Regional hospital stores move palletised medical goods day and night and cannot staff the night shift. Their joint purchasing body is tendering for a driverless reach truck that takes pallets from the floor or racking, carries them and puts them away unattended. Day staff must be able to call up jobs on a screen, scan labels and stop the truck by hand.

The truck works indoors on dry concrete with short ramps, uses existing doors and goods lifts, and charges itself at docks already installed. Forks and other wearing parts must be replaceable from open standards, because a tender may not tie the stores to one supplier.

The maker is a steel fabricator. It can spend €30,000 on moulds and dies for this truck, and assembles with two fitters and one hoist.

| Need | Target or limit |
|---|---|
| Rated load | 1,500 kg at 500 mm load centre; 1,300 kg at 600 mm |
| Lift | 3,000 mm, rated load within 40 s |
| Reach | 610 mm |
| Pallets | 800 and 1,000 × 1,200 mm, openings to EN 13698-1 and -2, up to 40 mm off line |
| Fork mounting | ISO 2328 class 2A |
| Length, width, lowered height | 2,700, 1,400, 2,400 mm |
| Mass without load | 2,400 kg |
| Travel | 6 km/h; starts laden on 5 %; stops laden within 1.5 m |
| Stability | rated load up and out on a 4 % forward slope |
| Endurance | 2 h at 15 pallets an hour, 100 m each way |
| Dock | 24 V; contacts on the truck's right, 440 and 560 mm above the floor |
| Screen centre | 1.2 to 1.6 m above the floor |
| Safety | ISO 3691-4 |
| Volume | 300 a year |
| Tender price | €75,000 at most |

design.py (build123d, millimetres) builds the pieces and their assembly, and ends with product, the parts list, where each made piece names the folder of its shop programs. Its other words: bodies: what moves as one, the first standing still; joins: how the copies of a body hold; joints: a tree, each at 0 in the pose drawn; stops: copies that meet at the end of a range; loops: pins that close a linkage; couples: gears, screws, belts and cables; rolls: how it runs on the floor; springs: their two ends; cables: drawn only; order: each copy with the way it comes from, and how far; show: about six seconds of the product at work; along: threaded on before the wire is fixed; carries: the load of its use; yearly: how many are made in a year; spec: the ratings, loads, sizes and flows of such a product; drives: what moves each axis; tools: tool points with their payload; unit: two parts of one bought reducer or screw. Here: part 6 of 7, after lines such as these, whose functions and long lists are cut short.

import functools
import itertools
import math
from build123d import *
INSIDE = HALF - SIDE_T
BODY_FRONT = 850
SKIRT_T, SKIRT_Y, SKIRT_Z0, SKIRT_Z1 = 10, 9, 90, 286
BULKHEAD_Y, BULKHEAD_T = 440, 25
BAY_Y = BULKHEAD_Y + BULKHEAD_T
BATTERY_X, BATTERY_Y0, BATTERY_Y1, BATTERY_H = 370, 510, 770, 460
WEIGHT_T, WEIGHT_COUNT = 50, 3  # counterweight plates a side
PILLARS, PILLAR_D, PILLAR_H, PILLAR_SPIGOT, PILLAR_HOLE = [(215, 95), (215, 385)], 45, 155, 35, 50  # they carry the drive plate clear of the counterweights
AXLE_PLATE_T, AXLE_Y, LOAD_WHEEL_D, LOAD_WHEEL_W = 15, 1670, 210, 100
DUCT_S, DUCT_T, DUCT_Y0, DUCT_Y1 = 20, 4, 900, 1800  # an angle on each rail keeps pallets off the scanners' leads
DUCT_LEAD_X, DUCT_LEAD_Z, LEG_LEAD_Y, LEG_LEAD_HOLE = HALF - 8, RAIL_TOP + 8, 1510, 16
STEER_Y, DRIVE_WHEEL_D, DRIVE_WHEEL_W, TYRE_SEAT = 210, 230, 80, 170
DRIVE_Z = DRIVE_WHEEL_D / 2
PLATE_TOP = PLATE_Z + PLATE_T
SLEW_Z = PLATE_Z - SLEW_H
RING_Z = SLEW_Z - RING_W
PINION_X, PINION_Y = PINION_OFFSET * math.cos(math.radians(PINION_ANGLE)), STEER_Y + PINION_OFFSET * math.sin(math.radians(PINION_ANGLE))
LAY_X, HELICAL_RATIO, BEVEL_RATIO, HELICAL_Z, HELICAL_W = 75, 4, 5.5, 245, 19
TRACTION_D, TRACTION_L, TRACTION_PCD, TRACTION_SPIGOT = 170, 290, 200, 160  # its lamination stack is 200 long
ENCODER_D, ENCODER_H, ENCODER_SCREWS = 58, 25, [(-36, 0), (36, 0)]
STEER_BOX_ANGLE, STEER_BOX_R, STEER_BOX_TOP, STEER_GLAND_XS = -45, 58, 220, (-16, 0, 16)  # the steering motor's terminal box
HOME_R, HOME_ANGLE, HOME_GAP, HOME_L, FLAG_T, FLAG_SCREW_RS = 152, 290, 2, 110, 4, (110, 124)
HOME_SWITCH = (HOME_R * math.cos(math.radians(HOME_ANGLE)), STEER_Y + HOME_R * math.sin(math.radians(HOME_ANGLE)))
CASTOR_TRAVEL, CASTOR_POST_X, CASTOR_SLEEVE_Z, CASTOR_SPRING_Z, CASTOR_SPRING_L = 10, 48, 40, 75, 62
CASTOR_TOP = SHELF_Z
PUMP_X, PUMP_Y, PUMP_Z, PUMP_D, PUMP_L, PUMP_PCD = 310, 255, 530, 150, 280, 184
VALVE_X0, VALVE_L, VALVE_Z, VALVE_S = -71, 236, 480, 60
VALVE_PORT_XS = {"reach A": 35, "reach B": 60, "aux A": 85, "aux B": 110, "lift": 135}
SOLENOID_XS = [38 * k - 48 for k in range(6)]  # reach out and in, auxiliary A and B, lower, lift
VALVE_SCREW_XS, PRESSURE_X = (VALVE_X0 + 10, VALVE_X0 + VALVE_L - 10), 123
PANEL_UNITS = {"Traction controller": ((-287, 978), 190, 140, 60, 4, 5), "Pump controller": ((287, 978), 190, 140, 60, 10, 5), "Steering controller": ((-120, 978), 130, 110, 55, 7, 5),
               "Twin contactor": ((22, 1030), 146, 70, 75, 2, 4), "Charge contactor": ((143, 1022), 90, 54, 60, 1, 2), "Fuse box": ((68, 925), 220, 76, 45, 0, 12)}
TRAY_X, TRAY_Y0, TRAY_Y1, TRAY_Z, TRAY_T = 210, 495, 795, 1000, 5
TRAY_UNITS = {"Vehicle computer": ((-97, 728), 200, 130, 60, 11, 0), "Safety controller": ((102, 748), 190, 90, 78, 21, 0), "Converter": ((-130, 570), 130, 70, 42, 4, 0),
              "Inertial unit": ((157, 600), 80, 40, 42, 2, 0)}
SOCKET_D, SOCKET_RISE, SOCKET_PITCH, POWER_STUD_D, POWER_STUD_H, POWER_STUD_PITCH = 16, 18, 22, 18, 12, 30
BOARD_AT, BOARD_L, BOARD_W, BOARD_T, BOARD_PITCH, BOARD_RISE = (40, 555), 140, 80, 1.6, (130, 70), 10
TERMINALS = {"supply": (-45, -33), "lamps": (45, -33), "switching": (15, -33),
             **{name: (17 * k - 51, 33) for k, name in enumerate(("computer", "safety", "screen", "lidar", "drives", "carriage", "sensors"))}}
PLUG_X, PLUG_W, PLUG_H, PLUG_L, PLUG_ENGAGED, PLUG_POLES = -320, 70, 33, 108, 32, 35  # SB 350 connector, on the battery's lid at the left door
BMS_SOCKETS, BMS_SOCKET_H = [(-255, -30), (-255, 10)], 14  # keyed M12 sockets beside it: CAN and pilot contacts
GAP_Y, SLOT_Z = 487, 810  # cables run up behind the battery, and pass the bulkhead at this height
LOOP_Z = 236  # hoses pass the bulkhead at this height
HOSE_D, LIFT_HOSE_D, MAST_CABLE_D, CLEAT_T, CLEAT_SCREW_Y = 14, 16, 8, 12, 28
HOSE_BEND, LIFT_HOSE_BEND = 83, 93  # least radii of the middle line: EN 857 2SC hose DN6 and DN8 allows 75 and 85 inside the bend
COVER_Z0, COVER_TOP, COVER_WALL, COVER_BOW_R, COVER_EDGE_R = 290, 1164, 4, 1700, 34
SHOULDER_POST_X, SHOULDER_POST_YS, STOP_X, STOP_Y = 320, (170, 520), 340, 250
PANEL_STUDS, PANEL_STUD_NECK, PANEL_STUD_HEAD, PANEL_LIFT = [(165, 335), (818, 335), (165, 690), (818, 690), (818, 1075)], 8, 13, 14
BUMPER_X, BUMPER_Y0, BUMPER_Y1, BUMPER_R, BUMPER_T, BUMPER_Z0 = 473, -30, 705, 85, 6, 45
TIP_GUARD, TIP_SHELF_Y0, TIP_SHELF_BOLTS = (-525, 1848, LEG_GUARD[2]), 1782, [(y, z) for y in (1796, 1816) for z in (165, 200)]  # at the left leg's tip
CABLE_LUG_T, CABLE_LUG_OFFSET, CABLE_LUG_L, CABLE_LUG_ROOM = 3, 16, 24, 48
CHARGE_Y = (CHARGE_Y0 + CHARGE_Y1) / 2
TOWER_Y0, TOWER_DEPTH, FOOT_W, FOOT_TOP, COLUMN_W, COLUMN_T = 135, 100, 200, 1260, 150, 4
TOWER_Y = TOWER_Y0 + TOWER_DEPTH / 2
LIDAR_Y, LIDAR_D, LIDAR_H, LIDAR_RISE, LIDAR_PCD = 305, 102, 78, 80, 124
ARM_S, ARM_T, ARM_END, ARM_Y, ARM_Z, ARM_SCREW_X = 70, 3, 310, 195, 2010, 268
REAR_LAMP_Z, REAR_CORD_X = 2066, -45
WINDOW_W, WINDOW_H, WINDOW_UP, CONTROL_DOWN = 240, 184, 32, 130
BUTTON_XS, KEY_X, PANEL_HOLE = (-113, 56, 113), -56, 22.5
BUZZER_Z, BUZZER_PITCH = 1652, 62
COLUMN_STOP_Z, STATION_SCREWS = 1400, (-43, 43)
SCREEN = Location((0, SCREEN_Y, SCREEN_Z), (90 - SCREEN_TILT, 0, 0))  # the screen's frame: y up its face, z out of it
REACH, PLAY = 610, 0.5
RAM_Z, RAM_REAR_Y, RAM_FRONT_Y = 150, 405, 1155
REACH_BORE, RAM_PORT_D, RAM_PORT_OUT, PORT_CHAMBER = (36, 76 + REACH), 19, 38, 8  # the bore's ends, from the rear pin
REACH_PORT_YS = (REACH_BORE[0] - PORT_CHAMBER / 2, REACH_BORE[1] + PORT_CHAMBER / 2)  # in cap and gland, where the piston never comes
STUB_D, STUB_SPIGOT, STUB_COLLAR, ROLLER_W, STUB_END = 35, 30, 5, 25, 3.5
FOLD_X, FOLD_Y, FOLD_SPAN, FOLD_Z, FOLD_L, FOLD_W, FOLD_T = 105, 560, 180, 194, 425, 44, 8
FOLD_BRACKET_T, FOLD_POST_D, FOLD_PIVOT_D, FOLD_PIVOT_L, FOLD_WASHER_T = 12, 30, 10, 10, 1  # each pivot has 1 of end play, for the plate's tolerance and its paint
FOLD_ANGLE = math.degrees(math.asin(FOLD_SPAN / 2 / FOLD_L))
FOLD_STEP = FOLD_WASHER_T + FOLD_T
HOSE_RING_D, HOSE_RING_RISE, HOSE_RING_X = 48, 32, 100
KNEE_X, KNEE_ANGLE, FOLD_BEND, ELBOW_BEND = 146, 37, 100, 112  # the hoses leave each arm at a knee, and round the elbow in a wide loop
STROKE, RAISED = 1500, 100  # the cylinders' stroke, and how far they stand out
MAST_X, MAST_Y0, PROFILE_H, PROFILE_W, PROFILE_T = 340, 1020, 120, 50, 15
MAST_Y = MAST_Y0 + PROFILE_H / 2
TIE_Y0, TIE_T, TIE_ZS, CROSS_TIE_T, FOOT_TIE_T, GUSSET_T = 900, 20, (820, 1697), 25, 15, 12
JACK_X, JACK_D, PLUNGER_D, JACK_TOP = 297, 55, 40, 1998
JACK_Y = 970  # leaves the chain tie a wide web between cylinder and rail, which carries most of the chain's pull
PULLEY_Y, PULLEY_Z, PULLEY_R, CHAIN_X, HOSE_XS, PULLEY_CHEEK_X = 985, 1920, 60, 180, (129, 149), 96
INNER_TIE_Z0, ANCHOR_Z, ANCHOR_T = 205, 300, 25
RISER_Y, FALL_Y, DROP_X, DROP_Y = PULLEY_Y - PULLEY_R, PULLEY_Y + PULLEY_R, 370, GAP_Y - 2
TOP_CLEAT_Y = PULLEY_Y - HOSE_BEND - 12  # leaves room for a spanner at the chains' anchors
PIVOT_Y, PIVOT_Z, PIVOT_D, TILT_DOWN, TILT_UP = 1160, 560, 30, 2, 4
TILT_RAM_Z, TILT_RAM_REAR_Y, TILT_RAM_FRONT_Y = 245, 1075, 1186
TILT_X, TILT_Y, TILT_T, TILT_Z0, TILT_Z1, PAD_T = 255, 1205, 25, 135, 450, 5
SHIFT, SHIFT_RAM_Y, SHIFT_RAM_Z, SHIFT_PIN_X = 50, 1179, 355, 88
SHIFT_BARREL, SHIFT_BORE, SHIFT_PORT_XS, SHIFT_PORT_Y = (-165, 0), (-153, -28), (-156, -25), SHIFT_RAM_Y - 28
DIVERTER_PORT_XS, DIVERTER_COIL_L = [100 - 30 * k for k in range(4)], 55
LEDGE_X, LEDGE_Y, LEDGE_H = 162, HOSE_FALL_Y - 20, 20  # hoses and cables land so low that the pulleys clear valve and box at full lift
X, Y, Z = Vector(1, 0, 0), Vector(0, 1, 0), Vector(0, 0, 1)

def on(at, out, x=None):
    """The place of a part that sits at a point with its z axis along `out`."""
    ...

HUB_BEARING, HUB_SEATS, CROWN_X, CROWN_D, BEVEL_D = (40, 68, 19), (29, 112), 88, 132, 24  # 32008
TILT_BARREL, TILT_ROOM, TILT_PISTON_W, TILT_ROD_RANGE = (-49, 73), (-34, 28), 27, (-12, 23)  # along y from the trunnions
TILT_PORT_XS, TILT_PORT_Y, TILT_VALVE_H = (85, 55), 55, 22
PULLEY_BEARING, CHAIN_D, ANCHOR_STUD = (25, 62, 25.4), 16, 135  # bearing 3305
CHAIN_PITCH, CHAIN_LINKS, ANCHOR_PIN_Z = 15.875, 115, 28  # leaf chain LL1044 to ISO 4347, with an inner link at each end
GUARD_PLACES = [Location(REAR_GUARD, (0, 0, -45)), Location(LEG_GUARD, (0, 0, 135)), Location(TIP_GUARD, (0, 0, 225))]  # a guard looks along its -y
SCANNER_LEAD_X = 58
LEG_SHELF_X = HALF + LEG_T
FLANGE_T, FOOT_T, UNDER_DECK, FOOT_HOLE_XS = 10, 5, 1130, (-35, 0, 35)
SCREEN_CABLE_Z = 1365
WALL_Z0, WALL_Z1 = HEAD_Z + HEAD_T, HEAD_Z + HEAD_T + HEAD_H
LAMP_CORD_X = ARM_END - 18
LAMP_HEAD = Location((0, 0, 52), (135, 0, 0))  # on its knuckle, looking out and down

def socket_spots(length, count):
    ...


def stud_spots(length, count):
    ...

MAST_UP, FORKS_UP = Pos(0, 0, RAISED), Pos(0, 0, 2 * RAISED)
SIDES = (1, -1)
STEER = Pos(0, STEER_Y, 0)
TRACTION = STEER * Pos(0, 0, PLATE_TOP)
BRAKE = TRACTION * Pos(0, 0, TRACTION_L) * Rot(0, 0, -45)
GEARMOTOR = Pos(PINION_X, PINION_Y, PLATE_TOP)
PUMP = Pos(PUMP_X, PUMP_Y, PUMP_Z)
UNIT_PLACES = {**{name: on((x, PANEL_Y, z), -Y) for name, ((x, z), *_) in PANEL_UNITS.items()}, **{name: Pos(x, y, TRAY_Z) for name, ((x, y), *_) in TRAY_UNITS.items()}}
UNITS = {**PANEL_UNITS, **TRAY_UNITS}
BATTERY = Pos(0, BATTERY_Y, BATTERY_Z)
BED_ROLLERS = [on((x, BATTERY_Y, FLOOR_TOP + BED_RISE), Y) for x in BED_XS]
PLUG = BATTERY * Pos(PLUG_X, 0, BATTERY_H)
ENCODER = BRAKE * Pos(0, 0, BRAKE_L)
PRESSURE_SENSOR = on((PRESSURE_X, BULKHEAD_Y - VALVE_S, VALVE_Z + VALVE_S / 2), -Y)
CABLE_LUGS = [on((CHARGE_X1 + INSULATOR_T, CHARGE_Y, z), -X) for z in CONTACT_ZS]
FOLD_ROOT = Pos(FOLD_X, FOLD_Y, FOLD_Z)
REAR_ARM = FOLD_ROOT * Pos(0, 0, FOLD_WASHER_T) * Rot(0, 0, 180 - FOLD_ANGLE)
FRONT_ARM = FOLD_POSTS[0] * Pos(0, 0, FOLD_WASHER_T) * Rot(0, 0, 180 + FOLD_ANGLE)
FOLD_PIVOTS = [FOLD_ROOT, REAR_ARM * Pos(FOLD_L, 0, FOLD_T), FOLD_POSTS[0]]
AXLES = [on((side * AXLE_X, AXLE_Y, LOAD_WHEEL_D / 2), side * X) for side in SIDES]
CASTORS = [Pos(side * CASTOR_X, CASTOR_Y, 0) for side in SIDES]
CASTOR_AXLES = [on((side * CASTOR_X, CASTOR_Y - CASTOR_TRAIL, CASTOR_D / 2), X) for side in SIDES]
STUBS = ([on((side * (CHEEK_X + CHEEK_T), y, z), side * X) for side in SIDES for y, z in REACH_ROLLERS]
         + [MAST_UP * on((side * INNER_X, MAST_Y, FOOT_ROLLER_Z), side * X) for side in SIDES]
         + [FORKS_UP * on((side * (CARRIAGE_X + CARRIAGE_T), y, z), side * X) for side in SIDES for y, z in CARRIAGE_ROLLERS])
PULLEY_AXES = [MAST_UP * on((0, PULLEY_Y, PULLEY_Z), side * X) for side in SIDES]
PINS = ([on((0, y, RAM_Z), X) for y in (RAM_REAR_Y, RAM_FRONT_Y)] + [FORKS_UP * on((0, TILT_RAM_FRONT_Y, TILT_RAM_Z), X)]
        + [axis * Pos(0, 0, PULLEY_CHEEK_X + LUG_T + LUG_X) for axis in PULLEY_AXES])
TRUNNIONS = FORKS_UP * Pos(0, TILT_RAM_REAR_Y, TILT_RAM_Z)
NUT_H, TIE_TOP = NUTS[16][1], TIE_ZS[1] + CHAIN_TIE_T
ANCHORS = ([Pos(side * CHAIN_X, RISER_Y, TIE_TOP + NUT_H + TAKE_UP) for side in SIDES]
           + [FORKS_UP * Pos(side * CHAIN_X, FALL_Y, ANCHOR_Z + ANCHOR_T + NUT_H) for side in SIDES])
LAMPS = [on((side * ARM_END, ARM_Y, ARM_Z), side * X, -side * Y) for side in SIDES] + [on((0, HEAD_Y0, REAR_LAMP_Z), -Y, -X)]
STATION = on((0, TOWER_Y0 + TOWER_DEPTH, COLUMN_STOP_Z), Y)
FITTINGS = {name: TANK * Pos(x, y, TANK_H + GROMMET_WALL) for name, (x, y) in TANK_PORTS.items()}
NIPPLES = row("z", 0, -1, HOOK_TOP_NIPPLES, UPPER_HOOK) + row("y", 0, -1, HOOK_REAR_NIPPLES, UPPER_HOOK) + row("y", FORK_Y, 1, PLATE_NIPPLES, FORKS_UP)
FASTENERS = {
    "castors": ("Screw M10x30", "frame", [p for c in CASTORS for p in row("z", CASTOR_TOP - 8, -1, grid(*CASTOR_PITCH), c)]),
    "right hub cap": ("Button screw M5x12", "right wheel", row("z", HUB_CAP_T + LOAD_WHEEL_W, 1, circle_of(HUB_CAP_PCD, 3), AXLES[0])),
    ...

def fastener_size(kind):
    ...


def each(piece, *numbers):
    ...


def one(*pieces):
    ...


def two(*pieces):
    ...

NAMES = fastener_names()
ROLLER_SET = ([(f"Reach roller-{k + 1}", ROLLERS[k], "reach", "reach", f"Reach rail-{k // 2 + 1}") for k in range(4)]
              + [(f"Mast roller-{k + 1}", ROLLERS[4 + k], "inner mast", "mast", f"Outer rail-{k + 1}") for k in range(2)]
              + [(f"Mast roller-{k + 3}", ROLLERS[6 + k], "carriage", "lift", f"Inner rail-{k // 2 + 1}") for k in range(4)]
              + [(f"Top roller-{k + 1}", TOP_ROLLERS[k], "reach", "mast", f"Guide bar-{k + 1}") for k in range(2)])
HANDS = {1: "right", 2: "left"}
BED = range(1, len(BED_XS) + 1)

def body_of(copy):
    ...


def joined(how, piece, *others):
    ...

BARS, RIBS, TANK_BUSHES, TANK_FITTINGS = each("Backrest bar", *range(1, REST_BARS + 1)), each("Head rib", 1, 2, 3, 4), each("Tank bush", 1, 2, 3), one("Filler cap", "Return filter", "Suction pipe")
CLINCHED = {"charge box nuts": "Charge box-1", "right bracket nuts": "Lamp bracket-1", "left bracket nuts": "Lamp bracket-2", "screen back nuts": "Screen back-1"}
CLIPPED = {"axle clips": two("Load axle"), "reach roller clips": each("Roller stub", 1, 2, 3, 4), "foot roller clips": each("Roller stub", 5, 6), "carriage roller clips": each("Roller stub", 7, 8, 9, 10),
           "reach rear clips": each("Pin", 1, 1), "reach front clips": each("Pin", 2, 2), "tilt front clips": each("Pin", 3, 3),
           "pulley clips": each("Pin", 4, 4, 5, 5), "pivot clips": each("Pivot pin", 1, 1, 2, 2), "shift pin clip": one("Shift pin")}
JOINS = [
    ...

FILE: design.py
    *[j for k in HANDS for j in joined("weld", f"Inner rail-{k}", "Crosshead-1", "Inner tie-1", f"Roller stub-{4 + k}", f"Guide bar-{k}", f"Front guide bar-{k}")],
    *joined("weld", "Crosshead-1", *two("Crosshead end"), *each("Pulley cheek", 1, 2, 3, 4)),
    *joined("weld", "Crosshead-1", *each("Crosshead bush", 1, 2, 3, 4)),  # in a ground chamfer and dressed flush; the chamfer is left out
    *joined("weld", "Inner tie-1", *two("Carriage stop")),
    *[j for k in HANDS for j in joined("weld", f"Roller plate-{k}", "Carriage tie-1", "Anchor plate-1", *each("Roller stub", 5 + 2 * k, 6 + 2 * k))],
    *joined("weld", "Anchor plate-1", *two("Carriage lug")),
    *joined("weld", "Tilt plate-1", *two("Tilt arm", "Tilt lug")),
    *joined("weld", "Fork plate-1", *two("Lower hook")),
    *joined("weld", "Fork plate-1", "Upper hook-1"),  # a double-bevel butt weld through the whole leg: the inside first and flush, then the top, gouged to sound metal
    *joined("weld", "Backrest sill-1", "Backrest hoop-1", *two("Backrest post"), *BARS),
    *joined("weld", "Backrest rail-1", *BARS),
    *joined("weld", "Backrest hoop-1", "Backrest rail-1", *BARS),
    *joined("weld", "Bumper plate-1", "Bumper rim-1"),
    *joined("weld", "Leg shelf-1", "Leg shelf rib-1"),
    *joined("weld", "Charge box-1", "Charge box foot-1", "Charge box top-1"),
    *joined("weld", "Tower foot-1", "Tower flange-1", "Foot cap-1"),
    *joined("weld", "Tower column-1", "Foot cap-1", "Head floor-1", *two("Screen rib")),
    *joined("weld", "Head wall-1", "Head floor-1", "Head front-1", *two("Head arm"), *RIBS),
    *joined("weld", "Head floor-1", *RIBS),
    *[[f"Side panel-{k}", f"Panel handle-{k}", "weld"] for k in HANDS],
    # Fits
    *[j for k in HANDS for j in joined("press", f"Load wheel centre-{k}", f"Load tyre-{k}", *each("Wheel bearing outer", 2 * k - 1, 2 * k))],
    *joined("press", "Drive wheel centre-1", "Drive tyre-1"),
    *[[f"Chain pulley-{k}", f"Pulley bearing outer-{k}", "press"] for k in HANDS],
    *[[f"Tilt arm-{k}", f"Pivot bush-{k}", "press"] for k in HANDS],
    *joined("press", "Shift dowel-1", "Fork plate-1", "Shift block-1"),
    *[j for purpose, sheet in CLINCHED.items() for j in joined("press", sheet, *NAMES[purpose])],
    *[[bush, fitting, "press"] for bush, fitting in zip(TANK_BUSHES, TANK_FITTINGS)],
    *joined("snap", "Oil tank-1", *TANK_BUSHES),
    *joined("glue", "Drive plate-1", "Tank pad-1"),
    *[[clip, shaft, "snap"] for purpose, shafts in CLIPPED.items() for clip, shaft in zip(NAMES[purpose], shafts)],
    *[[f"Crescent ring-{k}", f"Top roller pin-{k}", "snap"] for k in HANDS],
    *joined("snap", "Deck-1", "Grommet-1"),
    *joined("snap", "Head wall-1", *each("Grommet", 2, 3), "Head grommet-1"),
    *[[f"Head arm-{k}", f"Arm grommet-{k}", "snap"] for k in HANDS],
    *joined("snap", "Bumper plate-1", "Small grommet-1"),
    *joined("snap", "Leg shelf-1", "Small grommet-2"),
    *joined("glue", "Bumper rim-1", "Safety edge-1"),  # its carrier strip is bonded on, and the rubber clips into that; drawn as one
    *joined("glue", "Display-1", "Display glass-1"),
    *[j for guide in two("Battery guide") for piece in two("Battery retainer") + each("Bed spindle", *BED) for j in joined("rests", piece, guide)],
    *joined("rests", "Hand scanner-1", "Holster-1"),
]


def hinge(name, carrier, moves, place, **more):
    return {"name": name, "type": "hinge", "on": carrier, "moves": moves, "at": list(place.position), "axis": list(place.z_axis.direction), **more}


def slide(name, carrier, moves, at, axis, travel):
    return {"name": name, "type": "slide", "on": carrier, "moves": moves, "at": list(at), "axis": list(axis), "range": list(travel)}


LIFT_RANGE = (-RAISED, STROKE - RAISED)
JOINTS = [
    hinge("steer", "frame", "steer", STEER * Pos(0, 0, SLEW_Z + 16), range=[-90, 90]),
    hinge("drive", "steer", "drive wheel", on((HUB_SEATS[0], STEER_Y, DRIVE_Z), -X)),
    hinge("lay shaft", "steer", "lay shaft", STEER * Pos(LAY_X, 0, HELICAL_Z - 20)),
    hinge("traction rotor", "frame", "traction rotor", TRACTION),
    hinge("steering pinion", "frame", "steering pinion", GEARMOTOR),
    *[hinge(f"{hand} wheel", "frame", f"{hand} wheel", AXLES[k - 1] * Pos(0, 0, LOAD_WHEEL_W / 2)) for k, hand in HANDS.items()],
    *[hinge(f"{hand} castor", "frame", f"{hand} castor", CASTORS[k - 1] * Pos(0, 0, CASTOR_TOP - 22)) for k, hand in HANDS.items()],
    # A castor's wheel drops below the others only in a hollow, or when a bump lifts the truck
    *[slide(f"{hand} castor travel", f"{hand} castor", f"{hand} castor axle", CASTOR_AXLES[k - 1].position, Z, (-CASTOR_TRAVEL, CASTOR_TRAVEL)) for k, hand in HANDS.items()],
    *[hinge(f"{hand} castor wheel", f"{hand} castor axle", f"{hand} castor wheel", CASTOR_AXLES[k - 1]) for k, hand in HANDS.items()],
    *[hinge(f"bed roller {k}", "frame", f"bed roller {k}", BED_ROLLERS[k - 1]) for k in BED],
    slide("reach", "frame", "reach", (0, RAM_FRONT_Y - 100, RAM_Z), Y, (0, REACH)),
    hinge("reach barrel", "frame", "reach barrel", PINS[0]),
    slide("reach rod", "reach barrel", "reach rod", (0, RAM_FRONT_Y - 100, RAM_Z), Y, (0, REACH)),
    hinge("hose arm", "frame", "rear hose arm", FOLD_PIVOTS[0] * Pos(0, 0, FOLD_PIVOT_L / 2)),
    hinge("hose elbow", "rear hose arm", "front hose arm", FOLD_PIVOTS[1] * Pos(0, 0, FOLD_PIVOT_L / 2)),
    slide("mast", "reach", "inner mast", (0, MAST_Y, TIE_ZS[1]), Z, LIFT_RANGE),
    slide("lift", "inner mast", "carriage", (0, MAST_Y, ANCHOR_Z + 2 * RAISED), Z, LIFT_RANGE),
    hinge("tilt", "carriage", "tilt frame", FORKS_UP * on((0, PIVOT_Y, PIVOT_Z), X), range=[-TILT_DOWN, TILT_UP]),
    hinge("tilt barrel", "carriage", "tilt barrel", on(TRUNNIONS.position, X)),
    slide("tilt rod", "tilt barrel", "tilt rod", TRUNNIONS.position + Y * TILT_PORT_Y, Y, TILT_ROD_RANGE),
    slide("side shift", "tilt frame", "forks", (0, TILT_Y, TILT_Z1 + 2 * RAISED), X, (-SHIFT, SHIFT)),
    slide("shift rod", "tilt frame", "shift rod", (sum(SHIFT_BORE) / 2, SHIFT_RAM_Y, SHIFT_RAM_Z + 2 * RAISED), X, (-SHIFT, SHIFT)),
    *[hinge(f"{hand} chain pulley", "inner mast", f"{hand} chain pulley", PULLEY_AXES[k - 1] * Pos(0, 0, CHAIN_X)) for k, hand in HANDS.items()],
    *[hinge(f"{hand} hose pulley", "inner mast", f"{hand} hose pulley", PULLEY_AXES[k - 1] * Pos(0, 0, sum(HOSE_XS) / 2)) for k, hand in HANDS.items()],
    *[hinge(body_of(ring), carrier, body_of(ring), place * Pos(0, 0, ROLLER_W / 2)) for ring, place, carrier, *_ in ROLLER_SET],
]


def put(copies, way=None, travel=60, **more):
    return {"put": [copies] if isinstance(copies, str) else copies, **({"from": list(way), "travel": travel} if way else {}), **more}


def from_sides(piece, travel=60):
    return [put(f"{piece}-{k}", side * X, travel) for k, side in zip(HANDS, SIDES)]


def fasten(*purposes, after=()):
    """Steps that run each set of fasteners in along their own axes; after: the moves that bring them there, from their place outward."""
    steps = []
    for purpose in purposes:
        kind, _, places = FASTENERS[purpose]
        family, (m, *length) = fastener_size(kind)
        usual = length[0] + 2 if family.lower().endswith("screw") else 2.75 * m
        travel = {"Circlip": 8, "Shim": 10, "Standoff": 12, "Ring nut": 50, "Clinch nut": 4, "Thrust screw": 50}.get(family, usual)
        ways = {}
        for name, place in zip(NAMES[purpose], places):
            ways.setdefault(tuple(round(c, 4) for c in place.z_axis.direction), []).append(name)
        steps += [put(names, path=[[c * travel for c in way], *after]) if after else put(names, way, travel) for way, names in ways.items()]
    return steps


def group(name, *steps):
    return {"group": name, "steps": list(steps)}


def rollers_on(*numbers):
    """Steps that push the rollers onto their stubs."""
    rings = [(f"Reach roller race-{n}", f"Reach roller-{n}") if n < 5 else (f"Mast roller race-{n - 4}", f"Mast roller-{n - 4}") for n in numbers]
    return [put(list(pair), STUBS[n - 1].z_axis.direction, 35) for n, pair in zip(numbers, rings)]


def stubs_in(*numbers):
    return [put(f"Roller stub-{n}", STUBS[n - 1].z_axis.direction, 20) for n in numbers]


def pads_in(*numbers):
    return [put(f"Thrust pad-{n}", STUBS[n - 1].z_axis.direction, 20) for n in numbers]


OUT = SCREEN.z_axis.direction
# Each weldment is welded, bored and painted before anything is screwed to it; the steps show it only in the order of its plates
# Every screw and nut on the frame, the drive and the mast, and each fork-tip sensor, goes in with medium thread-locker. Pins, slide and thrust pads, rails and gear teeth are greased.
ORDER = [
    # Frame
    put("Bulkhead-1"), put(two("Frame lug"), -Y), *from_sides("Side plate"), put(two("Castor shelf"), -Y, 400), put(each("Drive pillar", 1, 2, 3, 4), Z),
    put("Hose arm bracket-1", Y), put(two("Reach rail"), Y, 420), put("Battery floor-1", Y, 420),
    put(two("Battery guide"), Z), put("Front wall-1", Y), put("Top plate-1", Z), put("Skirt-1", -Y, 150), put("Right leg bar-1", X), put("Left leg bar-1", -X),
    put(two("Lead duct"), Z), *from_sides("Axle plate"), *from_sides("Load axle"),
    # Wheels and counterweights
    *[put([f"Castor {part}-{k}" for part in ("plate", "fork", "axle", "wheel")] + each("Castor spring", 2 * k - 1, 2 * k), -Z, 120) for k in HANDS], *fasten("castors"),
    *[step for k, side in zip(HANDS, SIDES) for step in (
        group(f"{HANDS[k]} load wheel", put(f"Load wheel centre-{k}"), put(f"Load tyre-{k}", side * X, 110),
              put([f"Wheel bearing inner-{2 * k - 1}", f"Wheel bearing outer-{2 * k - 1}"], side * X, 80), put([f"Hub spacer-{k}", f"Axle spacer-{k}"], side * X, 80),
              put([f"Wheel bearing inner-{2 * k}", f"Wheel bearing outer-{2 * k}"], side * X, 60)),
        put(f"@{HANDS[k]} load wheel", side * X, 110))],
    *fasten("axle clips"), *from_sides("Cap ring", 25), *from_sides("Hub cap", 10), *fasten("right hub cap", "left hub cap"),
    *[put(each("Counterweight", 2 * k + 1, 2 * k + 2), path=[[0, 0, PILLAR_H + 10], [0, -450, 0]]) for k in range(WEIGHT_COUNT)], *fasten("counterweights"),
    # Drive unit
    group("drive unit", put(one("Gearbox housing", "Gearbox pinion", "Gearbox lay shaft", "Gearbox output", "Hub seal") + two("Hub bearing cone", "Hub bearing cup")),
          put("Ring gear-1", Z), put(one("Slewing inner ring", "Slewing outer ring"), Z), *fasten("slewing inner"),
          group("drive wheel", put("Drive wheel centre-1"), put("Drive tyre-1", -X, 90)), put("@drive wheel", -X, 130), *fasten("drive wheel"),
          put("Drive plate-1", Z), *fasten("slewing outer"),
          group("steering motor", put(one("Steering gearmotor", "Steering shaft")), put("Steering pinion-1", -Z, 35), put("Pinion washer-1", -Z, 10), *fasten("pinion")),
          put("@steering motor", Z, 120), *fasten("gearmotor"),
          put("Home switch-1", Z, 110), put(NAMES["home switch"][0], Z, 25), put(NAMES["home switch"][1], -Z, 60), put("Steering flag-1", -Z, 10), *fasten("flag"),
          put(one("Traction flange", "Traction stator", "Traction end shield", "Traction rotor"), Z, 110), *fasten("traction motor"), put(one("Brake body", "Brake disc"), Z, 80), *fasten("brake"),
          put("Speed encoder-1", Z), *fasten("encoder")),
    put("@drive unit", path=[[0, 0, 300], [0, -460, 0]]), *fasten("drive plate"),
    # Hydraulics and controllers
    group("valves", put("Valve block-1"), put(each("Valve solenoid", *range(1, len(SOLENOID_XS) + 1)), Z, 20), put("Pressure sensor-1", -Y, 20)),
    put("@valves", path=[[0, 0, 300], [0, -460, 0]]), *fasten("valve block", after=[[0, -30, 0], [0, 0, 300], [0, -400, 0]]),
    group("controller panel", put("Controller plate-1"), put(one(*PANEL_UNITS), -Y), *fasten("controllers")), put("@controller panel", -Y, 450), *fasten("controller plate"),
    put(each("Pump mount", 1, 2, 3, 4), Z, 25),
    group("power unit", group("pump", put("Pump motor-1"), put("Gear pump-1", -Z), *fasten("gear pump")), put("Pump bracket-1"), put("@pump", Z, 120), *fasten("pump", "pump nuts")),
    put("@power unit", path=[[0, 0, 20], [0, -450, 0]]), *fasten("pump washers", "pump bracket", after=[[0, 0, 410], [0, -450, 0]]),
    put("Tank pad-1", Z, 10), group("tank", put("Oil tank-1"), put(TANK_BUSHES, Z, 12), put(TANK_FITTINGS, Z, 270), put("Tank strap-1", Z, 300)), put("@tank", path=[[0, 0, 20], [0, -450, 0]]), *fasten("tank strap", after=[[0, 0, 380], [0, -450, 0]]),
    put("Valve cleat-1", Y), put("Cable cleat-3", -Z), *fasten("frame cleat washers", "frame cleats"), put("Valve cleat cap-1", Y), *fasten("valve cleat cap"),
    # Roller bed and electronics
    *[put([f"Bed spindle-{k}", f"Bed roller-{k}"], path=[[0, 0, 90], [-850, 0, 0]]) for k in BED],
    group("electronics", put("Electronics tray-1"), put(one(*TRAY_UNITS), Z, 120), *fasten("tray units", "board posts"), put("Distribution board-1", Z, 120), *fasten("board")),
    put("@electronics", Z, 120), *fasten("tray"),
    # Tower
    group("tower", put("Tower flange-1"), put("Tower foot-1", Z), put("Foot cap-1", Z), put("Tower column-1", Z), put(two("Screen rib"), -Y), put("Head floor-1", Z), put("Head wall-1", Z),
          put("Head front-1", Y), put(RIBS, Z, 120), *from_sides("Head arm"), put("Grommet-2", -X, 10), put("Grommet-3", X, 10), put(two("Arm grommet"), Z, 10), put("Head grommet-1", -Y, 10),
          *[step for k, side in zip(HANDS, SIDES) for step in (
              group(f"{HANDS[k]} lamp", put(f"Lamp bracket-{k}"), *fasten(f"{HANDS[k]} bracket nuts"), put([f"Spot lamp-{k}", f"Lamp lens-{k}"], side * X, 20), *fasten(f"{HANDS[k]} lamp")), put(f"@{HANDS[k]} lamp", side * X, 70))],
          *fasten("arms"), put(["Spot lamp-3", "Lamp lens-3"], -Y, 20), *fasten("rear lamp", "lidar posts"), put("Navigation lidar-1", Z), *fasten("lidar", "lid posts"), put("Head lid-1", Z), *fasten("lid"),
          put("Holster-1", -X), *fasten("holster"), put("Voice alarm-1", X), *fasten("buzzer"), put(one("Stop station", "Stop station head"), Y), *fasten("stop station"),
          group("screen back", put("Screen back-1"), *fasten("screen back nuts"), put(two("Aerial", "Screen socket"), -OUT, 15), *fasten("aerials", "sockets")), put("@screen back", OUT), *fasten("screen back"),
          put(one("Display", "Display glass"), OUT), *fasten("display"),
          group("screen housing", put("Screen housing-1"), *[put([f"Push button-{k}", f"Button cap-{k}"], OUT) for k in (1, 2, 3)], put("Key switch-1", OUT), *fasten("controls")),
          put("@screen housing", OUT, 80), *fasten("housing")),
    put("@tower", Z), *fasten("tower"), put(one("Hand scanner", "Hand scanner grip"), Z, 110),
    *fasten("cover posts", "shoulder posts", "deck posts"), put("Deck-1", Y, 120), *fasten("deck"), put("Grommet-1", Z, 10),
    # Reach carriage
    put("Draw-wire sensor-1", -Z), *fasten("reach sensor"), put(each("Buffer", 3, 4), Y, 15),
    group("reach carriage", put("Reach base-1"), put(two("Reach lug", "Hose arm post"), Z), *from_sides("Reach cheek"), put("Reach back plate-1", -Y), *stubs_in(1, 2, 3, 4), *rollers_on(1, 2, 3, 4), *fasten("reach roller clips", "reach thrust"), *pads_in(1, 2, 3, 4),
          group("hose arm", put("Rear hose arm-1"), put("Hose arm washer-2", Z, 10), put("Front hose arm-1", Z, 10), put("Hose arm screw-2", Z, 30), put(each("Hose ring", 1, 2, 3, 4), Z, 15)),
          put("Hose arm washer-3", Z, 10), put("@hose arm", Z), put(["Hose arm screw-3", "Hose ring-5"], Z, 30)),
    put("@reach carriage", Y, 1250), put("Hose arm washer-1", X), put("Hose arm screw-1", path=[[0, 0, 300], [500, 0, 0]]),
    *[step for k in HANDS for step in (group(f"{HANDS[k]} rail end", put(f"Rail end-{k}"), put(f"Buffer-{k}", -Y, 15)), put(f"@{HANDS[k]} rail end", Y, 40))], *fasten("rail ends"),

    # Fork carriage
    group("fork carriage", put("Anchor plate-1"), put(two("Carriage lug"), -Z), *from_sides("Roller plate"), put("Carriage tie-1", Y, 120), *stubs_in(7, 8, 9, 10),
          put(one("Diverter valve", "Junction box"), -Y, 100), *fasten("diverter", "junction box"),
          *[step for k in (3, 4) for step in (group(f"anchor {k}", put(f"Chain anchor-{k}"), put(NAMES["carriage anchor locks"][k - 3], -Z, ANCHOR_STUD + 5)), put(f"@anchor {k}", Z, ANCHOR_STUD))], *fasten("carriage anchors", after=[[0, 0, -55]]),
          put(one("Tilt barrel", "Tilt rod"), -Z, 100), *from_sides("Trunnion pin", 45), *fasten("trunnion pins"),
          group("tilt frame", put("Tilt plate-1"), put(two("Tilt arm", "Tilt lug"), -Y), *from_sides("Pivot bush", 30), put("Slide pad-1", Z, 40), put("Slide pad-2", -Z, 40), *fasten("pads"),
                group("shift frame", put("Fork plate-1"), put(one("Upper hook") + two("Lower hook"), -Y)), put("@shift frame", X, 600), put("Shift dowel-1", -Y, 80), put("Shift block-1", -Y, 80), *fasten("shift block"),
                *[put(each("Grease nipple", k, k + 1), NIPPLES[k].z_axis.direction, 10) for k in (1, 3, 5)],
                put(one("Shift barrel", "Shift rod"), -Y), *fasten("shift cylinder"), put("Shift pin-1", path=[[0, 0, -62], [0, -80, 0]]), *fasten("shift pin clip")),
          put("@tilt frame", Y, 150), put(NAMES["tilt arm shims"], Z, 80), *from_sides("Pivot pin", 70), *fasten("pivot pin shims", "pivot clips"), *fasten("pivot pins", after=[[0, 0, 100]]),
          put("Pin-3", X, 340), *fasten("tilt front shims", "tilt front clips"),
          *fasten("tilt front pin", after=[[0, 0, -140]]),
          put(["Draw-wire sensor-3", "Inclinometer-1"], -Y, 20), *fasten("tilt frame sensors"), *rollers_on(7, 8, 9, 10), *fasten("carriage roller clips", "carriage thrust"), *pads_in(7, 8, 9, 10)),
    # Mast
    group("mast", put("Foot tie-1"), put(two("Outer rail"), Y), put(one("Cross tie", "Chain tie"), -Y), put(two("Tie gusset"), -Y),
          *[put([f"Lift barrel-{k}", f"Lift plunger-{k}"], Z, 1700) for k in HANDS], *fasten("lift barrel washers", "lift barrels"),
          put("Draw-wire sensor-2", Z), put(two("Hose cleat", "Cable cleat"), Z), *fasten("height sensor", "tie cleat washers", "tie cleats"), put(two("Hose cleat cap"), Z), *fasten("tie cleat caps"),
          *[step for k in HANDS for step in (group(f"anchor {k}", put(f"Chain anchor-{k}"), put(NAMES["tie anchor locks"][k - 1], -Z, ANCHOR_STUD + 5)), put(f"@anchor {k}", Z, ANCHOR_STUD))], *fasten("tie anchors", after=[[0, -160, 0]]),
          group("inner mast", put("Crosshead-1"), *from_sides("Crosshead end"), put(each("Crosshead bush", 1, 2, 3, 4), Z, 110), put(each("Pulley cheek", 1, 2, 3, 4), -Z), put(two("Inner rail"), Y),
                *from_sides("Guide bar"), *from_sides("Front guide bar"), put("Inner tie-1", -Y), put(two("Carriage stop"), Y), *stubs_in(5, 6), *rollers_on(5, 6), *fasten("foot roller clips", "foot thrust"), *pads_in(5, 6),
                put("@fork carriage", Z, 2000),
                *[step for k, side in zip(HANDS, SIDES) for step in (
                    group(f"{HANDS[k]} pulleys", put(f"Chain pulley-{k}"), put([f"Pulley bearing inner-{k}", f"Pulley bearing outer-{k}"], -side * X, 35),
                          put(f"Pulley spacer-{2 * k - 1}", -side * X, 10), put(f"Pulley spacer-{2 * k}", side * X, 10), *fasten(f"{HANDS[k]} pulley shims"), put(f"Hose pulley-{k}", -side * X, 10)),
                    put(f"@{HANDS[k]} pulleys", -Z, 120), put(f"Pin-{3 + k}", -side * X, 132))], *fasten("pulley pin shims", "pulley clips"), *fasten("pulley pins", after=[[0, 0, -10], [0, -100, 0]])),
          put("@inner mast", Z, 2000),
          *fasten("top roller rests"), *[put([f"Top roller race-{k}", f"Top roller-{k}", f"Thrust pad-{10 + k}"], Z, 200) for k in HANDS],
          *[step for k, side in zip(HANDS, SIDES) for step in (group(f"{HANDS[k]} top pin", put(f"Top roller pin-{k}"), *fasten(f"{HANDS[k]} top thrust")), put(f"@{HANDS[k]} top pin", side * X))],
          *fasten("top roller pins"), put(two("Crescent ring"), Z, 200),
          put(two("Mast cap"), Z, 20), *fasten("plungers", "mast caps", "mast cap nuts"),
          *[step for k, side in zip(HANDS, SIDES) for step in (group(f"{HANDS[k]} fork", put(f"Fork-{k}"), put(f"Fork tip sensor-{k}", Y, 40)), put(f"@{HANDS[k]} fork", path=[[side * 180, 0, 0], [0, 600, 0]]))],
          *fasten("fork locks")),
    put("@mast", Z, 900), put(each("Mast shim", 1, 2, 3, 4), Y, 120), *fasten("mast foot", "mast washers", "mast"),
    put(one("Reach barrel", "Reach rod"), Y, 820), put("Pin-1", path=[[132, 0, 0], [0, 0, -120]]), put("Pin-2", path=[[132, 0, 0], [0, 800, 0]]),
    *fasten("reach rear shims", "reach front shims", "reach rear clips", "reach front clips", "reach front pin"), *fasten("reach rear pin", after=[[0, 0, -140]]),
    group("backrest", put("Backrest sill-1"), put(two("Backrest post"), -Z), put(BARS, Z), put("Backrest rail-1", Z, 300), put("Backrest hoop-1", Z, 300), put("Pallet camera-1", -Z), *fasten("camera")),
    put("@backrest", Z, 250), *fasten("backrest"),
    # Bumper, scanners and charging contacts
    put(two("Cover strap"), Z, 220), *fasten("skirt"),
    group("bumper", put("Bumper plate-1"), put("Bumper rim-1", -Z), put("Safety edge-1", -Z), put("Small grommet-1", Z, 12),
          group("rear scanner", put("Scanner guard-1"), put("Safety scanner-1", GUARD_PLACES[0].x_axis.direction, 90), *fasten("rear scanner")), put("@rear scanner", Z), *fasten("rear guard")),
    put("@bumper", -Y, 800), *fasten("bumper"),
    group("leg shelf", put("Leg shelf-1"), put("Leg shelf rib-1", -Y), put("Small grommet-2", X, 12)), put("@leg shelf", X), *fasten("leg shelf"),
    group("leg scanner", put("Scanner guard-2"), put("Safety scanner-2", GUARD_PLACES[1].x_axis.direction, 90), *fasten("leg scanner")), put("@leg scanner", Z, 150), *fasten("leg guard"),
    put("Tip shelf-1", -X, 100), *fasten("tip shelf"),
    group("tip scanner", put("Scanner guard-3"), put("Safety scanner-3", GUARD_PLACES[2].x_axis.direction, 90), *fasten("tip scanner")), put("@tip scanner", Z, 150), *fasten("tip guard"),
    group("charge box", put("Charge box-1"), *fasten("charge box nuts"), put("Charge box foot-1", -Z), put("Charge box top-1", Z), put("Contact insulator-1", X), *fasten("insulator"),
          put(two("Charging contact"), X), *fasten("contacts"), put(two("Cable lug"), -X), *fasten("cable lugs")),
    put("@charge box", X, 100), *fasten("charge box"),
    # Battery and covers
    group("battery", put(one("Battery tray", "Battery cells")), put(one("Battery socket", "Battery plug"), Z), *fasten("battery socket")), put("@battery", -X, 850),
    *[put(f"Battery retainer-{k}", path=[[0, 0, 75], [side * 80, 0, 0]]) for k, side in zip(HANDS, SIDES)], *from_sides("Clamp knob"),
    put(two("Rubber washer"), Z, 10), put("Rear cover-1", -Y, 150), put(each("Rubber washer", 3, 4), Z, 10), *fasten("cover washers", "cover foot", "cover top"),
    *[step for k, hand in HANDS.items() for step in (
        group(f"{hand} shoulder", put(f"{hand.title()} shoulder-1"), put([f"Stop button-{k}", f"Stop button head-{k}"], Z), *fasten(f"{hand} stop")), put(f"@{hand} shoulder", Z, 80))], *fasten("shoulder washers", "shoulders"),
    *[put([f"Panel stud-{k * len(PANEL_STUDS) - n}" for n in range(len(PANEL_STUDS))], side * X, 15) for k, side in zip(HANDS, SIDES)],
    *[step for k, side in zip(HANDS, SIDES) for step in (group(f"{HANDS[k]} panel", put(f"Side panel-{k}"), put(f"Panel handle-{k}", side * X)),
                                                         put(f"@{HANDS[k]} panel", path=[[0, 0, PANEL_LIFT], [side * 100, 0, 0]]))],
    *from_sides("Star knob", 20),
]


# ================================================================ Cables, hoses and chains
def cable(d, *way, finish="black rubber"):
    """A run through its corners, bent at 3.2 diameters. The way holds points, steps that change only the coordinates named, another bend radius for what follows,
    and the body that carries what follows; "first > second" hands the run over from one body to another within the next bend."""
    bodies, radius, corners = ["frame"], 3.2 * d, []
    for step in way:
        if isinstance(step, str):
            bodies = step.split(" > ")
        elif isinstance(step, (int, float)):
            radius = step
        else:
            corners.append((Vector(*[step.get(axis, old) for axis, old in zip("xyz", corners[-1][0])]) if isinstance(step, dict) else Vector(step), bodies, radius))
            bodies = bodies[-1:]
    ways = [(b[0] - a[0]).normalized() for a, b in zip(corners, corners[1:])]
    through = [(corners[0][1][0], corners[0][0], ways[0])]
    for (corner, bodies, radius), a, b in zip(corners[1:], ways, ways[1:]):
        back = radius * math.tan(math.radians(a.get_angle(b)) / 2)
        through += [(bodies[0], corner - a * back, a), (bodies[-1], corner + b * back, b)]
    through.append((corners[-1][1][0], corners[-1][0], ways[-1]))
    kept = through[:1] + [now for before, now in zip(through, through[1:]) if (now[1] - before[1]).length > 0.5]
    return {"d": d, "finish": finish, "through": [[body, [round(c, 2) for c in at], [round(c, 4) for c in heading]] for body, at, heading in kept]}


to = dict


def over_pulley(rising, r, end_z):
    """Takes a run that ends under a pulley over it, and down to the carriage."""
    x = rising["through"][-1][1][0]
    arc = [["inner mast", [x, PULLEY_Y - r * math.cos(a), PULLEY_Z + RAISED + r * math.sin(a)], [0, math.sin(a), math.cos(a)]] for a in (math.radians(45 * k) for k in range(5))]
    return {**rising, "through": rising["through"] + arc + [["carriage", [x, PULLEY_Y + r, end_z], [0, 0, -1]]]}


def socket(unit, k):
    _, length, width, _, count, _ = UNITS[unit]
    x, rise = socket_spots(length, count)[k]
    return (UNIT_PLACES[unit] * Pos(x, -width / 2, rise)).position


def terminal(unit, k):
    _, length, _, height, _, count = UNITS[unit]
    return (UNIT_PLACES[unit] * Pos(*stud_spots(length, count)[k], height + POWER_STUD_H)).position


def onto(end, y):
    """The last steps to a power stud, from the plane at y behind the controllers."""
    return to(y=y), to(x=end.X, z=end.Z), end


def off_board(name, z, run=20):
    """The first steps out of a terminal's mouth, and up."""
    x, y = TERMINALS[name]
    mouth = Vector(BOARD_AT[0] + x, BOARD_AT[1] + y, TRAY_Z + BOARD_RISE + BOARD_T + 4.5)
    return mouth, to(y=mouth.Y + math.copysign(run, y)), to(z=z)


def within(place, *spots):
    return [(place * Pos(*spot)).position for spot in spots]


def up_into(end):
    """The last steps to a socket of the controller plate."""
    return to(x=end.X, y=end.Y), end


def stand_off(at):
    """Leads of the lower rows of sockets rise further out."""
    return at.Y - 36 + 8 * (at.Z - TRAY_Z - SOCKET_RISE) / SOCKET_PITCH


def into_tray(end):
    """The last steps down to a socket in the tray."""
    return to(x=end.X, y=stand_off(end)), to(z=end.Z), end


def out_of_tray(start, z):
    return start, to(y=stand_off(start)), to(z=z)


def rearward(start):
    """The first steps from a socket toward the tray's rear edge; each row of sockets has a lane of its own."""
    below = 2 - round((start.Z - TRAY_Z - SOCKET_RISE) / SOCKET_PITCH)
    return (start, to(y=stand_off(start)), to(x=start.X + 7 * below, z=1074)) if below else (start,)


def to_motor_bay(start, z):
    return *rearward(start), to(y=GAP_Y - 8), to(z=z)


def along_hose_arm(x, right, up):
    """From a bend at x, through the rings of the folding arm and round its elbow, so far to the right of their middle and above it."""
    fold, flare, z = math.radians(FOLD_ANGLE), math.radians(KNEE_ANGLE - FOLD_ANGLE), FOLD_T + HOSE_RING_RISE + up
    knee, r, half = KNEE_X + right * math.tan(math.radians(KNEE_ANGLE / 2)), ELBOW_BEND - right, (flare + math.pi / 4) / 2
    centre = FOLD_ROOT * Pos(-KNEE_X * math.cos(fold) - (ELBOW_BEND - (FOLD_SPAN / 2 - KNEE_X * math.sin(fold)) * math.cos(flare)) / math.sin(flare), FOLD_SPAN / 2, FOLD_WASHER_T + z)
    aside, across = r * math.sin(half - flare) / math.cos(half), r * math.cos(half - flare) / math.cos(half)
    rear = within(REAR_ARM, ((FOLD_X - x + right * math.sin(fold)) / math.cos(fold), -right, z), (knee, -right, z))
    loop = within(centre, (-aside, -across, 0), (-r * math.sqrt(2), 0, FOLD_STEP / 2), (-aside, across, FOLD_STEP))
    front = within(FRONT_ARM, (knee, right, z), (right * (math.sin(fold) - 1) / math.cos(fold), right, z - FOLD_STEP))
    return ("frame > rear hose arm", rear[0], FOLD_BEND + right, rear[1], r, loop[0], "rear hose arm > front hose arm", *loop[1:], FOLD_BEND + right, front[0], "front hose arm > reach", front[1])


def down_from_valve(port):
    """Swings back from the bulkhead, so as to pass it and the cleat level."""
    return PORTS[port], to(z=425), to(y=BAY_Y - LIFT_HOSE_BEND, z=360), to(z=LOOP_Z)


def up_the_mast(x):
    """Through the cleats of both ties."""
    return to(x=x, y=RISER_Y, z=500), 1000, to(z=TIE_ZS[0] + 100), to(y=TOP_CLEAT_Y, z=TIE_ZS[1] - 60)


def along_duct(side):
    """From a front scanner's end of the duct to the gap behind the battery."""
    return to(x=side * DUCT_LEAD_X), to(y=DUCT_Y0 - 8), to(x=side * (INSIDE - 10), y=BODY_FRONT + 8), to(y=GAP_Y)


def up_the_tower(x, z=UNDER_DECK, y=TOWER_Y):
    return to(x=x, y=440, z=z), to(y=y)


PLUS, UP = "red rubber", 2 * RAISED
TRACTION_CTRL, PUMP_CTRL, STEER_CTRL, CONTACTOR, CHARGER, FUSE = PANEL_UNITS
COMPUTER, SAFETY, CONVERTER, IMU = TRAY_UNITS
POLES = within(PLUG, *[(side * PLUG_POLES / 2, PLUG_ENGAGED - PLUG_L, PLUG_H / 2) for side in SIDES])
LUG_ENDS = [(at * Pos(CABLE_LUG_OFFSET, 0, CABLE_LUG_L)).position for at in CABLE_LUGS]
DECK_OF_CARRIAGE, GLAND_XS = ANCHOR_Z + ANCHOR_T + UP, (-29, -9, 11, 29)  # three phases and the sensor enter a motor's terminal box
TRACTION_GLANDS = within(BRAKE, *[(x, TRACTION_D / 2 + 13, -12) for x in GLAND_XS])
PUMP_GLANDS = within(PUMP, *[(x, PUMP_D / 2 + 13, PUMP_L - 12) for x in GLAND_XS])
STEER_GLANDS = within(GEARMOTOR * Rot(0, 0, STEER_BOX_ANGLE), *[(x, -STEER_BOX_R, STEER_BOX_TOP) for x in STEER_GLAND_XS])
BMS_ENDS = within(BATTERY, *[(x, y, BATTERY_H + BMS_SOCKET_H) for x, y in BMS_SOCKETS])
PORTS = {name: (x, BULKHEAD_Y - VALVE_S / 2, VALVE_Z - 12) for name, x in VALVE_PORT_XS.items()}
VALVE_AXIS = (BULKHEAD_Y - VALVE_S / 2, VALVE_Z + VALVE_S / 2)
DIVERTER_Y, JUNCTION_Y, TILT_RAM_UP = MAST_Y0 + 82, MAST_Y0 + 72, TILT_RAM_Z + UP
SHIFT_HOSE_BEND = (SHIFT_PORT_Y - DIVERTER_Y) / 2

# Rails: battery 24 V 270 Ah, fused at 250 A, through the twin contactor's two poles in series to the traction and pump controllers (35 mm2), and on through 50 A to the steering controller (10 mm2);
#   its relay pre-charges the controllers before the second pole closes. All returns meet on the fuse box's minus bar;
#   the charging contacts reach the battery through the charge contactor and 150 A, so they are dead unless the truck is docked;
#   24 V 9.5 A from the isolated converter, fed through 15 A and turned on by the key switch, to the distribution board and its fused outputs. No rail is tied to the frame.
# Battery: its BMS counts the charge through its shunt, and sends state of charge, cell voltages, temperatures and current limits to the computer on the second CAN line,
#   so the truck docks in time and ends its job before a cut-off. Its two pilot contacts go to the safety controller: one opens the charge contactor, the other stops the truck.
# Traction controller: traction motor (three cores of 25 mm2), its sensor bearing, the brake.
# Steering controller: gearmotor (21 A, 40 A peak, in three cores of 10 mm2 from studs to its terminal box), its encoder, the home switch.
# Pump controller: pump motor (three cores of 25 mm2), the six solenoid valves, and the lift line's pressure sensor, which weighs the load and stops lowering when the chains go slack.
#   The three controllers and the computer share one CAN line, whose cable carries the controllers' logic supply from the board, so they stay awake through a stop.
# Safety controller: on two channels each, the three scanners, the safety edge, the tower's stop button, the two on the shoulders in series, the speed encoder, the steering angle, reach and height;
#   from these it picks the scanners' fields, and holds the truck to a creep with the mast out or up. At a stop it opens both poles, each by its own coil and checked by its mirror contact,
#   takes the torque off all three controllers and breaks the brake's lead: the valves shut and the brake falls in. It also works the charge contactor.
# Computer: screen (with its buttons, aerials and sockets), lidar, inertial unit, hand scanner; through the board it switches the lamps and the voice alarm.
# Junction box on the carriage: diverter valve, inclinometer, side-shift sensor, pallet camera, fork-tip sensors. All signal cables carry supply and return.
# Between the cleats and grommets, leads are bundled and tied to the frame; the ties are left out
# Oil: tank, pump (10.9 l/min), valve block, cylinders, return filter. The 14 and 16 mm hoses are EN 857 2SC, DN6 and DN8; the 8 mm ones are DN4 thermoplastic hose, least radius 20.
CABLES = [
    # Leaf chains, 15.875 mm pitch
    *[over_pulley(cable(CHAIN_D, "reach", ANCHORS[k].position + Z * ANCHOR_PIN_Z, to(z=1850), finish="blackened steel"), PULLEY_R, ANCHORS[k + 2].position.Z + ANCHOR_PIN_Z) for k in (0, 1)],
    # Suction, pressure and return hoses
    cable(19, FITTINGS["suction"].position + Z * 25, to(z=ENCODER.position.Z + ENCODER_H + 27), to(x=180, y=PUMP_Y - 22), to(z=PUMP_Z - 55), to(x=PUMP_X - 52)),
    cable(HOSE_D, (PUMP_X - 52, PUMP_Y + 22, PUMP_Z - 55), to(x=212), (212, *VALVE_AXIS), to(x=VALVE_X0 + VALVE_L)),
    cable(HOSE_D, HOSE_BEND, (VALVE_X0, *VALVE_AXIS), to(x=-200), to(z=780), 45, to(x=FITTINGS["filter"].position.X, y=FITTINGS["filter"].position.Y), FITTINGS["filter"].position + Z * 58),
    # Reach cylinder; lift cylinders and their balance pipe; the twin hose over the right pulley
    cable(HOSE_D, HOSE_BEND, PORTS["reach A"], to(z=440), to(x=0, z=350), to(z=295), to(y=RAM_REAR_Y + REACH_PORT_YS[0], z=225), to(z=RAM_Z + RAM_PORT_OUT)),
    cable(HOSE_D, HOSE_BEND, PORTS["reach B"], to(z=390), to(x=31, z=295), to(z=RAM_Z + 33), to(y=530), to(x=66, y=680, z=RAM_Z), 22, to(y=RAM_REAR_Y + REACH_PORT_YS[1]), to(x=RAM_PORT_OUT)),
    cable(LIFT_HOSE_D, LIFT_HOSE_BEND, *down_from_valve("lift"), *along_hose_arm(VALVE_PORT_XS["lift"], 15, 0), to(y=JACK_Y), to(x=JACK_X - JACK_D / 2)),
    cable(12, "reach", (JACK_X - JACK_D / 2, JACK_Y, 200), to(x=JACK_D / 2 - JACK_X), finish="zinc steel"),
    *[over_pulley(cable(HOSE_D, LIFT_HOSE_BEND, *down_from_valve(port), HOSE_BEND, *along_hose_arm(VALVE_PORT_XS[port], right, 0), HOSE_BEND, to(y=RISER_Y), to(z=380), *up_the_mast(x), to(z=TIE_TOP + 20)),
                  HOSE_BEND, DECK_OF_CARRIAGE + LEDGE_H) for port, right, x in zip(("aux A", "aux B"), (-15.5, -1), HOSE_XS)],
    # From the diverter valve to the tilt and side-shift cylinders
    *[cable(8, "carriage", (x, DIVERTER_Y, DECK_OF_CARRIAGE + 23), to(y=TILT_RAM_REAR_Y + TILT_PORT_Y), "tilt barrel", to(x=port, z=TILT_RAM_UP + 50), to(z=TILT_RAM_UP + TILT_VALVE_H))
      for x, port in zip(DIVERTER_PORT_XS[1:], TILT_PORT_XS)],
    *[cable(8, "carriage", (x, DIVERTER_Y, SHIFT_RAM_Z + UP + dz), SHIFT_HOSE_BEND, to(y=DIVERTER_Y + SHIFT_HOSE_BEND), "tilt frame", to(x=port, z=SHIFT_RAM_Z + UP), to(y=SHIFT_PORT_Y))
      for x, port, dz in zip(DIVERTER_PORT_XS[::-3], SHIFT_PORT_XS, (-20, 6))],
    # Battery, fuses, contactors and controllers: one cable to a stud
    cable(12, POLES[0], *onto(terminal(FUSE, 0), 255), finish=PLUS),
    cable(12, POLES[1], *onto(terminal(FUSE, 6), 240)),
    cable(12, terminal(FUSE, 3), *onto(terminal(CONTACTOR, 2), 285), finish=PLUS),
    cable(12, terminal(CONTACTOR, 0), *onto(terminal(TRACTION_CTRL, 3), 300), finish=PLUS),
    cable(12, terminal(CONTACTOR, 3), *onto(terminal(PUMP_CTRL, 1), 270), finish=PLUS),
    cable(12, terminal(FUSE, 7), *onto(terminal(TRACTION_CTRL, 4), 225)),
    cable(12, terminal(FUSE, 11), *onto(terminal(PUMP_CTRL, 0), 315)),
    cable(7, terminal(CONTACTOR, 1), *onto(terminal(FUSE, 2), 315), finish=PLUS),
    cable(7, terminal(FUSE, 1), *onto(terminal(STEER_CTRL, 4), 335), finish=PLUS),
    cable(7, terminal(FUSE, 8), *onto(terminal(STEER_CTRL, 3), 210)),
    # Charging contacts
    cable(12, LUG_ENDS[1], to(x=386), to(z=748), to(y=600), to(z=832), to(x=290), to(y=420), to(x=215, y=385), *onto(terminal(CHARGER, 1), 300), finish=PLUS),
    cable(12, LUG_ENDS[0], to(x=386), to(y=CHARGE_Y - 40, z=712), to(x=394, y=560), to(z=820), to(x=308), to(y=405), to(x=200, y=370), *onto(terminal(FUSE, 10), 255)),
    cable(12, terminal(CHARGER, 0), *onto(terminal(FUSE, 5), 240), finish=PLUS),
    # Motors, encoders, home switch, valves and pressure sensor
    *[cable(10, terminal(TRACTION_CTRL, k), to(y=300 - 14 * k), to(z=790), *up_into(TRACTION_GLANDS[k]), finish="orange rubber") for k in range(3)],
    *[cable(10, terminal(PUMP_CTRL, 2 + k), to(y=310), to(x=PUMP_GLANDS[k].X, y=PUMP_GLANDS[k].Y, z=850), PUMP_GLANDS[k], finish="orange rubber") for k in range(3)],
    cable(5, socket(PUMP_CTRL, 9), to(z=850), *up_into(PUMP_GLANDS[3])),
    cable(5, socket(TRACTION_CTRL, 0), to(z=802), to(x=130, y=340), *up_into(TRACTION_GLANDS[3])),
    *[cable(7, terminal(STEER_CTRL, k), to(y=325), to(x=-150 + 12 * k, z=900), to(z=760), to(x=end.X, y=end.Y, z=670), end, finish="orange rubber") for k, end in enumerate(STEER_GLANDS)],
    cable(5, socket(STEER_CTRL, 4), to(z=710), to(x=PINION_X - 18, y=PINION_Y), to(z=PLATE_TOP + 295)),
    cable(4, socket(STEER_CTRL, 6), to(z=440), to(x=125, y=350), to(y=110), to(x=HOME_SWITCH[0], y=HOME_SWITCH[1]), to(z=RING_Z + HOME_GAP + HOME_L)),
    *[cable(4, socket(PUMP_CTRL, n), to(z=710 - 12 * k), to(x=x, y=VALVE_AXIS[0]), to(z=VALVE_Z + VALVE_S + 70)) for k, (n, x) in enumerate(zip((5, 6, 7, 2, 3, 4), SOLENOID_XS))],
    cable(4, socket(PUMP_CTRL, 8), to(z=630), to(x=200), to(x=PRESSURE_X, y=312), to(z=VALVE_AXIS[1]), *within(PRESSURE_SENSOR, (0, 0, 45))),
    # Supply of the electronics, and the CAN line
    *[cable(5, terminal(FUSE, n), to(y=y), to(z=SLOT_Z - 10), to(y=GAP_Y + 4), to(z=z), to(x=socket(CONVERTER, k).X), to(z=TRAY_Z + SOCKET_RISE), socket(CONVERTER, k), finish=finish)
      for n, y, z, k, finish in ((4, 350, 930, 1, PLUS), (9, 342, 945, 2, "black rubber"))],
    cable(6, *off_board("supply", 1062), *into_tray(socket(CONVERTER, 3))),
    cable(5, *off_board("computer", 1052, 17), *into_tray(socket(COMPUTER, 4))),
    cable(5, *off_board("safety", 1052), *into_tray(socket(SAFETY, 0))),
    cable(4, *off_board("sensors", 1050), *into_tray(socket(IMU, 0))),
    cable(4, *off_board("drives", 1050), to(y=GAP_Y - 14), to(z=SLOT_Z - 4), to(y=420), *up_into(socket(STEER_CTRL, 5))),
    cable(4, *out_of_tray(socket(IMU, 1), 1092), *into_tray(socket(COMPUTER, 9))),
    cable(4, *off_board("switching", 1068), *into_tray(socket(COMPUTER, 8))),
    cable(4, *out_of_tray(socket(COMPUTER, 10), 1082), *into_tray(socket(SAFETY, 1))),
    cable(5, *to_motor_bay(socket(COMPUTER, 3), SLOT_Z + 32), *up_into(socket(STEER_CTRL, 1))),
    cable(5, socket(STEER_CTRL, 0), to(z=890), *up_into(socket(TRACTION_CTRL, 3))),
    cable(5, socket(STEER_CTRL, 3), to(z=862), *up_into(socket(PUMP_CTRL, 0))),
    # The battery's management: CAN and pilot contacts
    cable(5, *to_motor_bay(socket(COMPUTER, 5), 890), *up_into(BMS_ENDS[0])),
    cable(5, socket(SAFETY, 20), to(y=670), to(x=198, y=640), to(y=GAP_Y - 8), to(z=905), *up_into(BMS_ENDS[1])),
    # Safety circuit: contactor coils, torque off, brake, speed and steering angle
    *[cable(4, *to_motor_bay(socket(SAFETY, n), SLOT_Z + 32), to(y=y), to(x=end.X, z=880), to(z=end.Z - 16), to(y=end.Y), end)
      for n, y, end in ((3, 362, socket(CONTACTOR, 0)), (4, 362, socket(CONTACTOR, 1)), (5, 362, socket(CHARGER, 0)))],
    *[cable(4, *to_motor_bay(socket(SAFETY, n), SLOT_Z + dz), to(y=424), *up_into(end))
      for n, dz, end in ((7, 26, socket(TRACTION_CTRL, 2)), (8, 2, socket(TRACTION_CTRL, 1)), (10, 14, socket(STEER_CTRL, 2)), (13, 34, socket(PUMP_CTRL, 1)))],
    *[cable(4, *to_motor_bay(socket(SAFETY, n), SLOT_Z + dz), to(y=380), *up_into(end))
      for n, dz, end in ((9, 8, Vector(PINION_X + 18, PINION_Y, PLATE_TOP + 295)), (11, -2, *within(ENCODER, (-45, 30, 0))), (12, 8, *within(ENCODER, (0, 0, ENCODER_H))))],
    # Stop buttons, scanners and safety edge
    cable(6, *to_motor_bay(socket(SAFETY, 17), SLOT_Z + 20), to(y=190), to(x=200, z=1050), to(x=STOP_X, y=STOP_Y), to(z=COVER_TOP - 47)),
    cable(6, (STOP_X - 6, STOP_Y, COVER_TOP - 47), to(z=1070), to(x=-STOP_X), to(z=COVER_TOP - 47)),
    cable(6, *rearward(socket(SAFETY, 2)), to(z=UNDER_DECK + 8), *up_the_tower(FOOT_HOLE_XS[1], UNDER_DECK + 8, TOWER_Y + 15), to(z=COLUMN_STOP_Z), STATION.position),
    cable(6, *to_motor_bay(socket(SAFETY, 16), SLOT_Z + 20), to(y=300), to(x=-100, y=38), to(z=SKIRT_Z0 - 28), *within(GUARD_PLACES[0], (SCANNER_LEAD_X, 0, -28), (SCANNER_LEAD_X, 0, 78), (36, 0, 78))),
    cable(6, *within(GUARD_PLACES[1], (36, 0, 78), (SCANNER_LEAD_X, 0, 78)), to(x=LEG_SHELF_X + 60), (LEG_SHELF_X + 25, LEG_LEAD_Y, DUCT_LEAD_Z), *along_duct(1), to(x=348),
          to(z=socket(SAFETY, 19).Z), to(x=socket(SAFETY, 19).X), socket(SAFETY, 19)),
    cable(6, *within(GUARD_PLACES[2], (36, 0, 78), (SCANNER_LEAD_X, 0, 78)), to(y=TIP_SHELF_Y0 - 8, z=DUCT_LEAD_Z), *along_duct(-1), to(x=-180),
          to(z=socket(SAFETY, 15).Z), to(x=socket(SAFETY, 15).X), socket(SAFETY, 15)),
    cable(4, (BUMPER_X + 12, BUMPER_Y1, 62), to(y=BUMPER_Y1 + 16), to(x=330), to(y=GAP_Y), to(z=1052), to(x=185), *into_tray(socket(SAFETY, 6))),
    # Tower
    cable(6, *off_board("screen", UNDER_DECK), *up_the_tower(-5), to(z=SCREEN_CABLE_Z), to(y=76.7)),
    cable(6, *out_of_tray(socket(COMPUTER, 7), UNDER_DECK), *up_the_tower(FOOT_HOLE_XS[0] + 5), to(x=-5, z=SCREEN_CABLE_Z + 7), to(y=77.7)),
    cable(6, *off_board("lidar", UNDER_DECK), *up_the_tower(5), to(z=ARM_Z), to(y=LIDAR_Y), to(z=WALL_Z0 + LIDAR_RISE)),
    cable(6, *out_of_tray(socket(COMPUTER, 6), UNDER_DECK), *up_the_tower(FOOT_HOLE_XS[0] - 5), to(z=ARM_Z), to(x=-10, y=LIDAR_Y), to(z=WALL_Z0 + LIDAR_RISE)),
    *[cable(4, *off_board("lamps", UNDER_DECK), *up_the_tower(FOOT_HOLE_XS[2] + 4, UNDER_DECK + 5 * side), to(y=ARM_Y, z=ARM_Z), to(x=side * LAMP_CORD_X), to(z=ARM_Z + 72), (at * LAMP_HEAD * Pos(0, 0, 26)).position)
      for side, at in zip(SIDES, LAMPS)],
    cable(4, *off_board("lamps", UNDER_DECK), *up_the_tower(FOOT_HOLE_XS[2] + 8), to(z=REAR_LAMP_Z), to(x=REAR_CORD_X, y=120), to(y=30), to(z=REAR_LAMP_Z + 45), to(x=0, y=40), (LAMPS[2] * LAMP_HEAD * Pos(0, 0, 26)).position),
    cable(4, *off_board("lamps", UNDER_DECK), *up_the_tower(FOOT_HOLE_XS[2] + 1), to(z=BUZZER_Z), to(x=COLUMN_W / 2)),
    *[cable(3, *within(SCREEN, (x, WINDOW_UP - 104, 30), (x, 9.5 - CONTROL_DOWN, 30))) for x in BUTTON_XS],
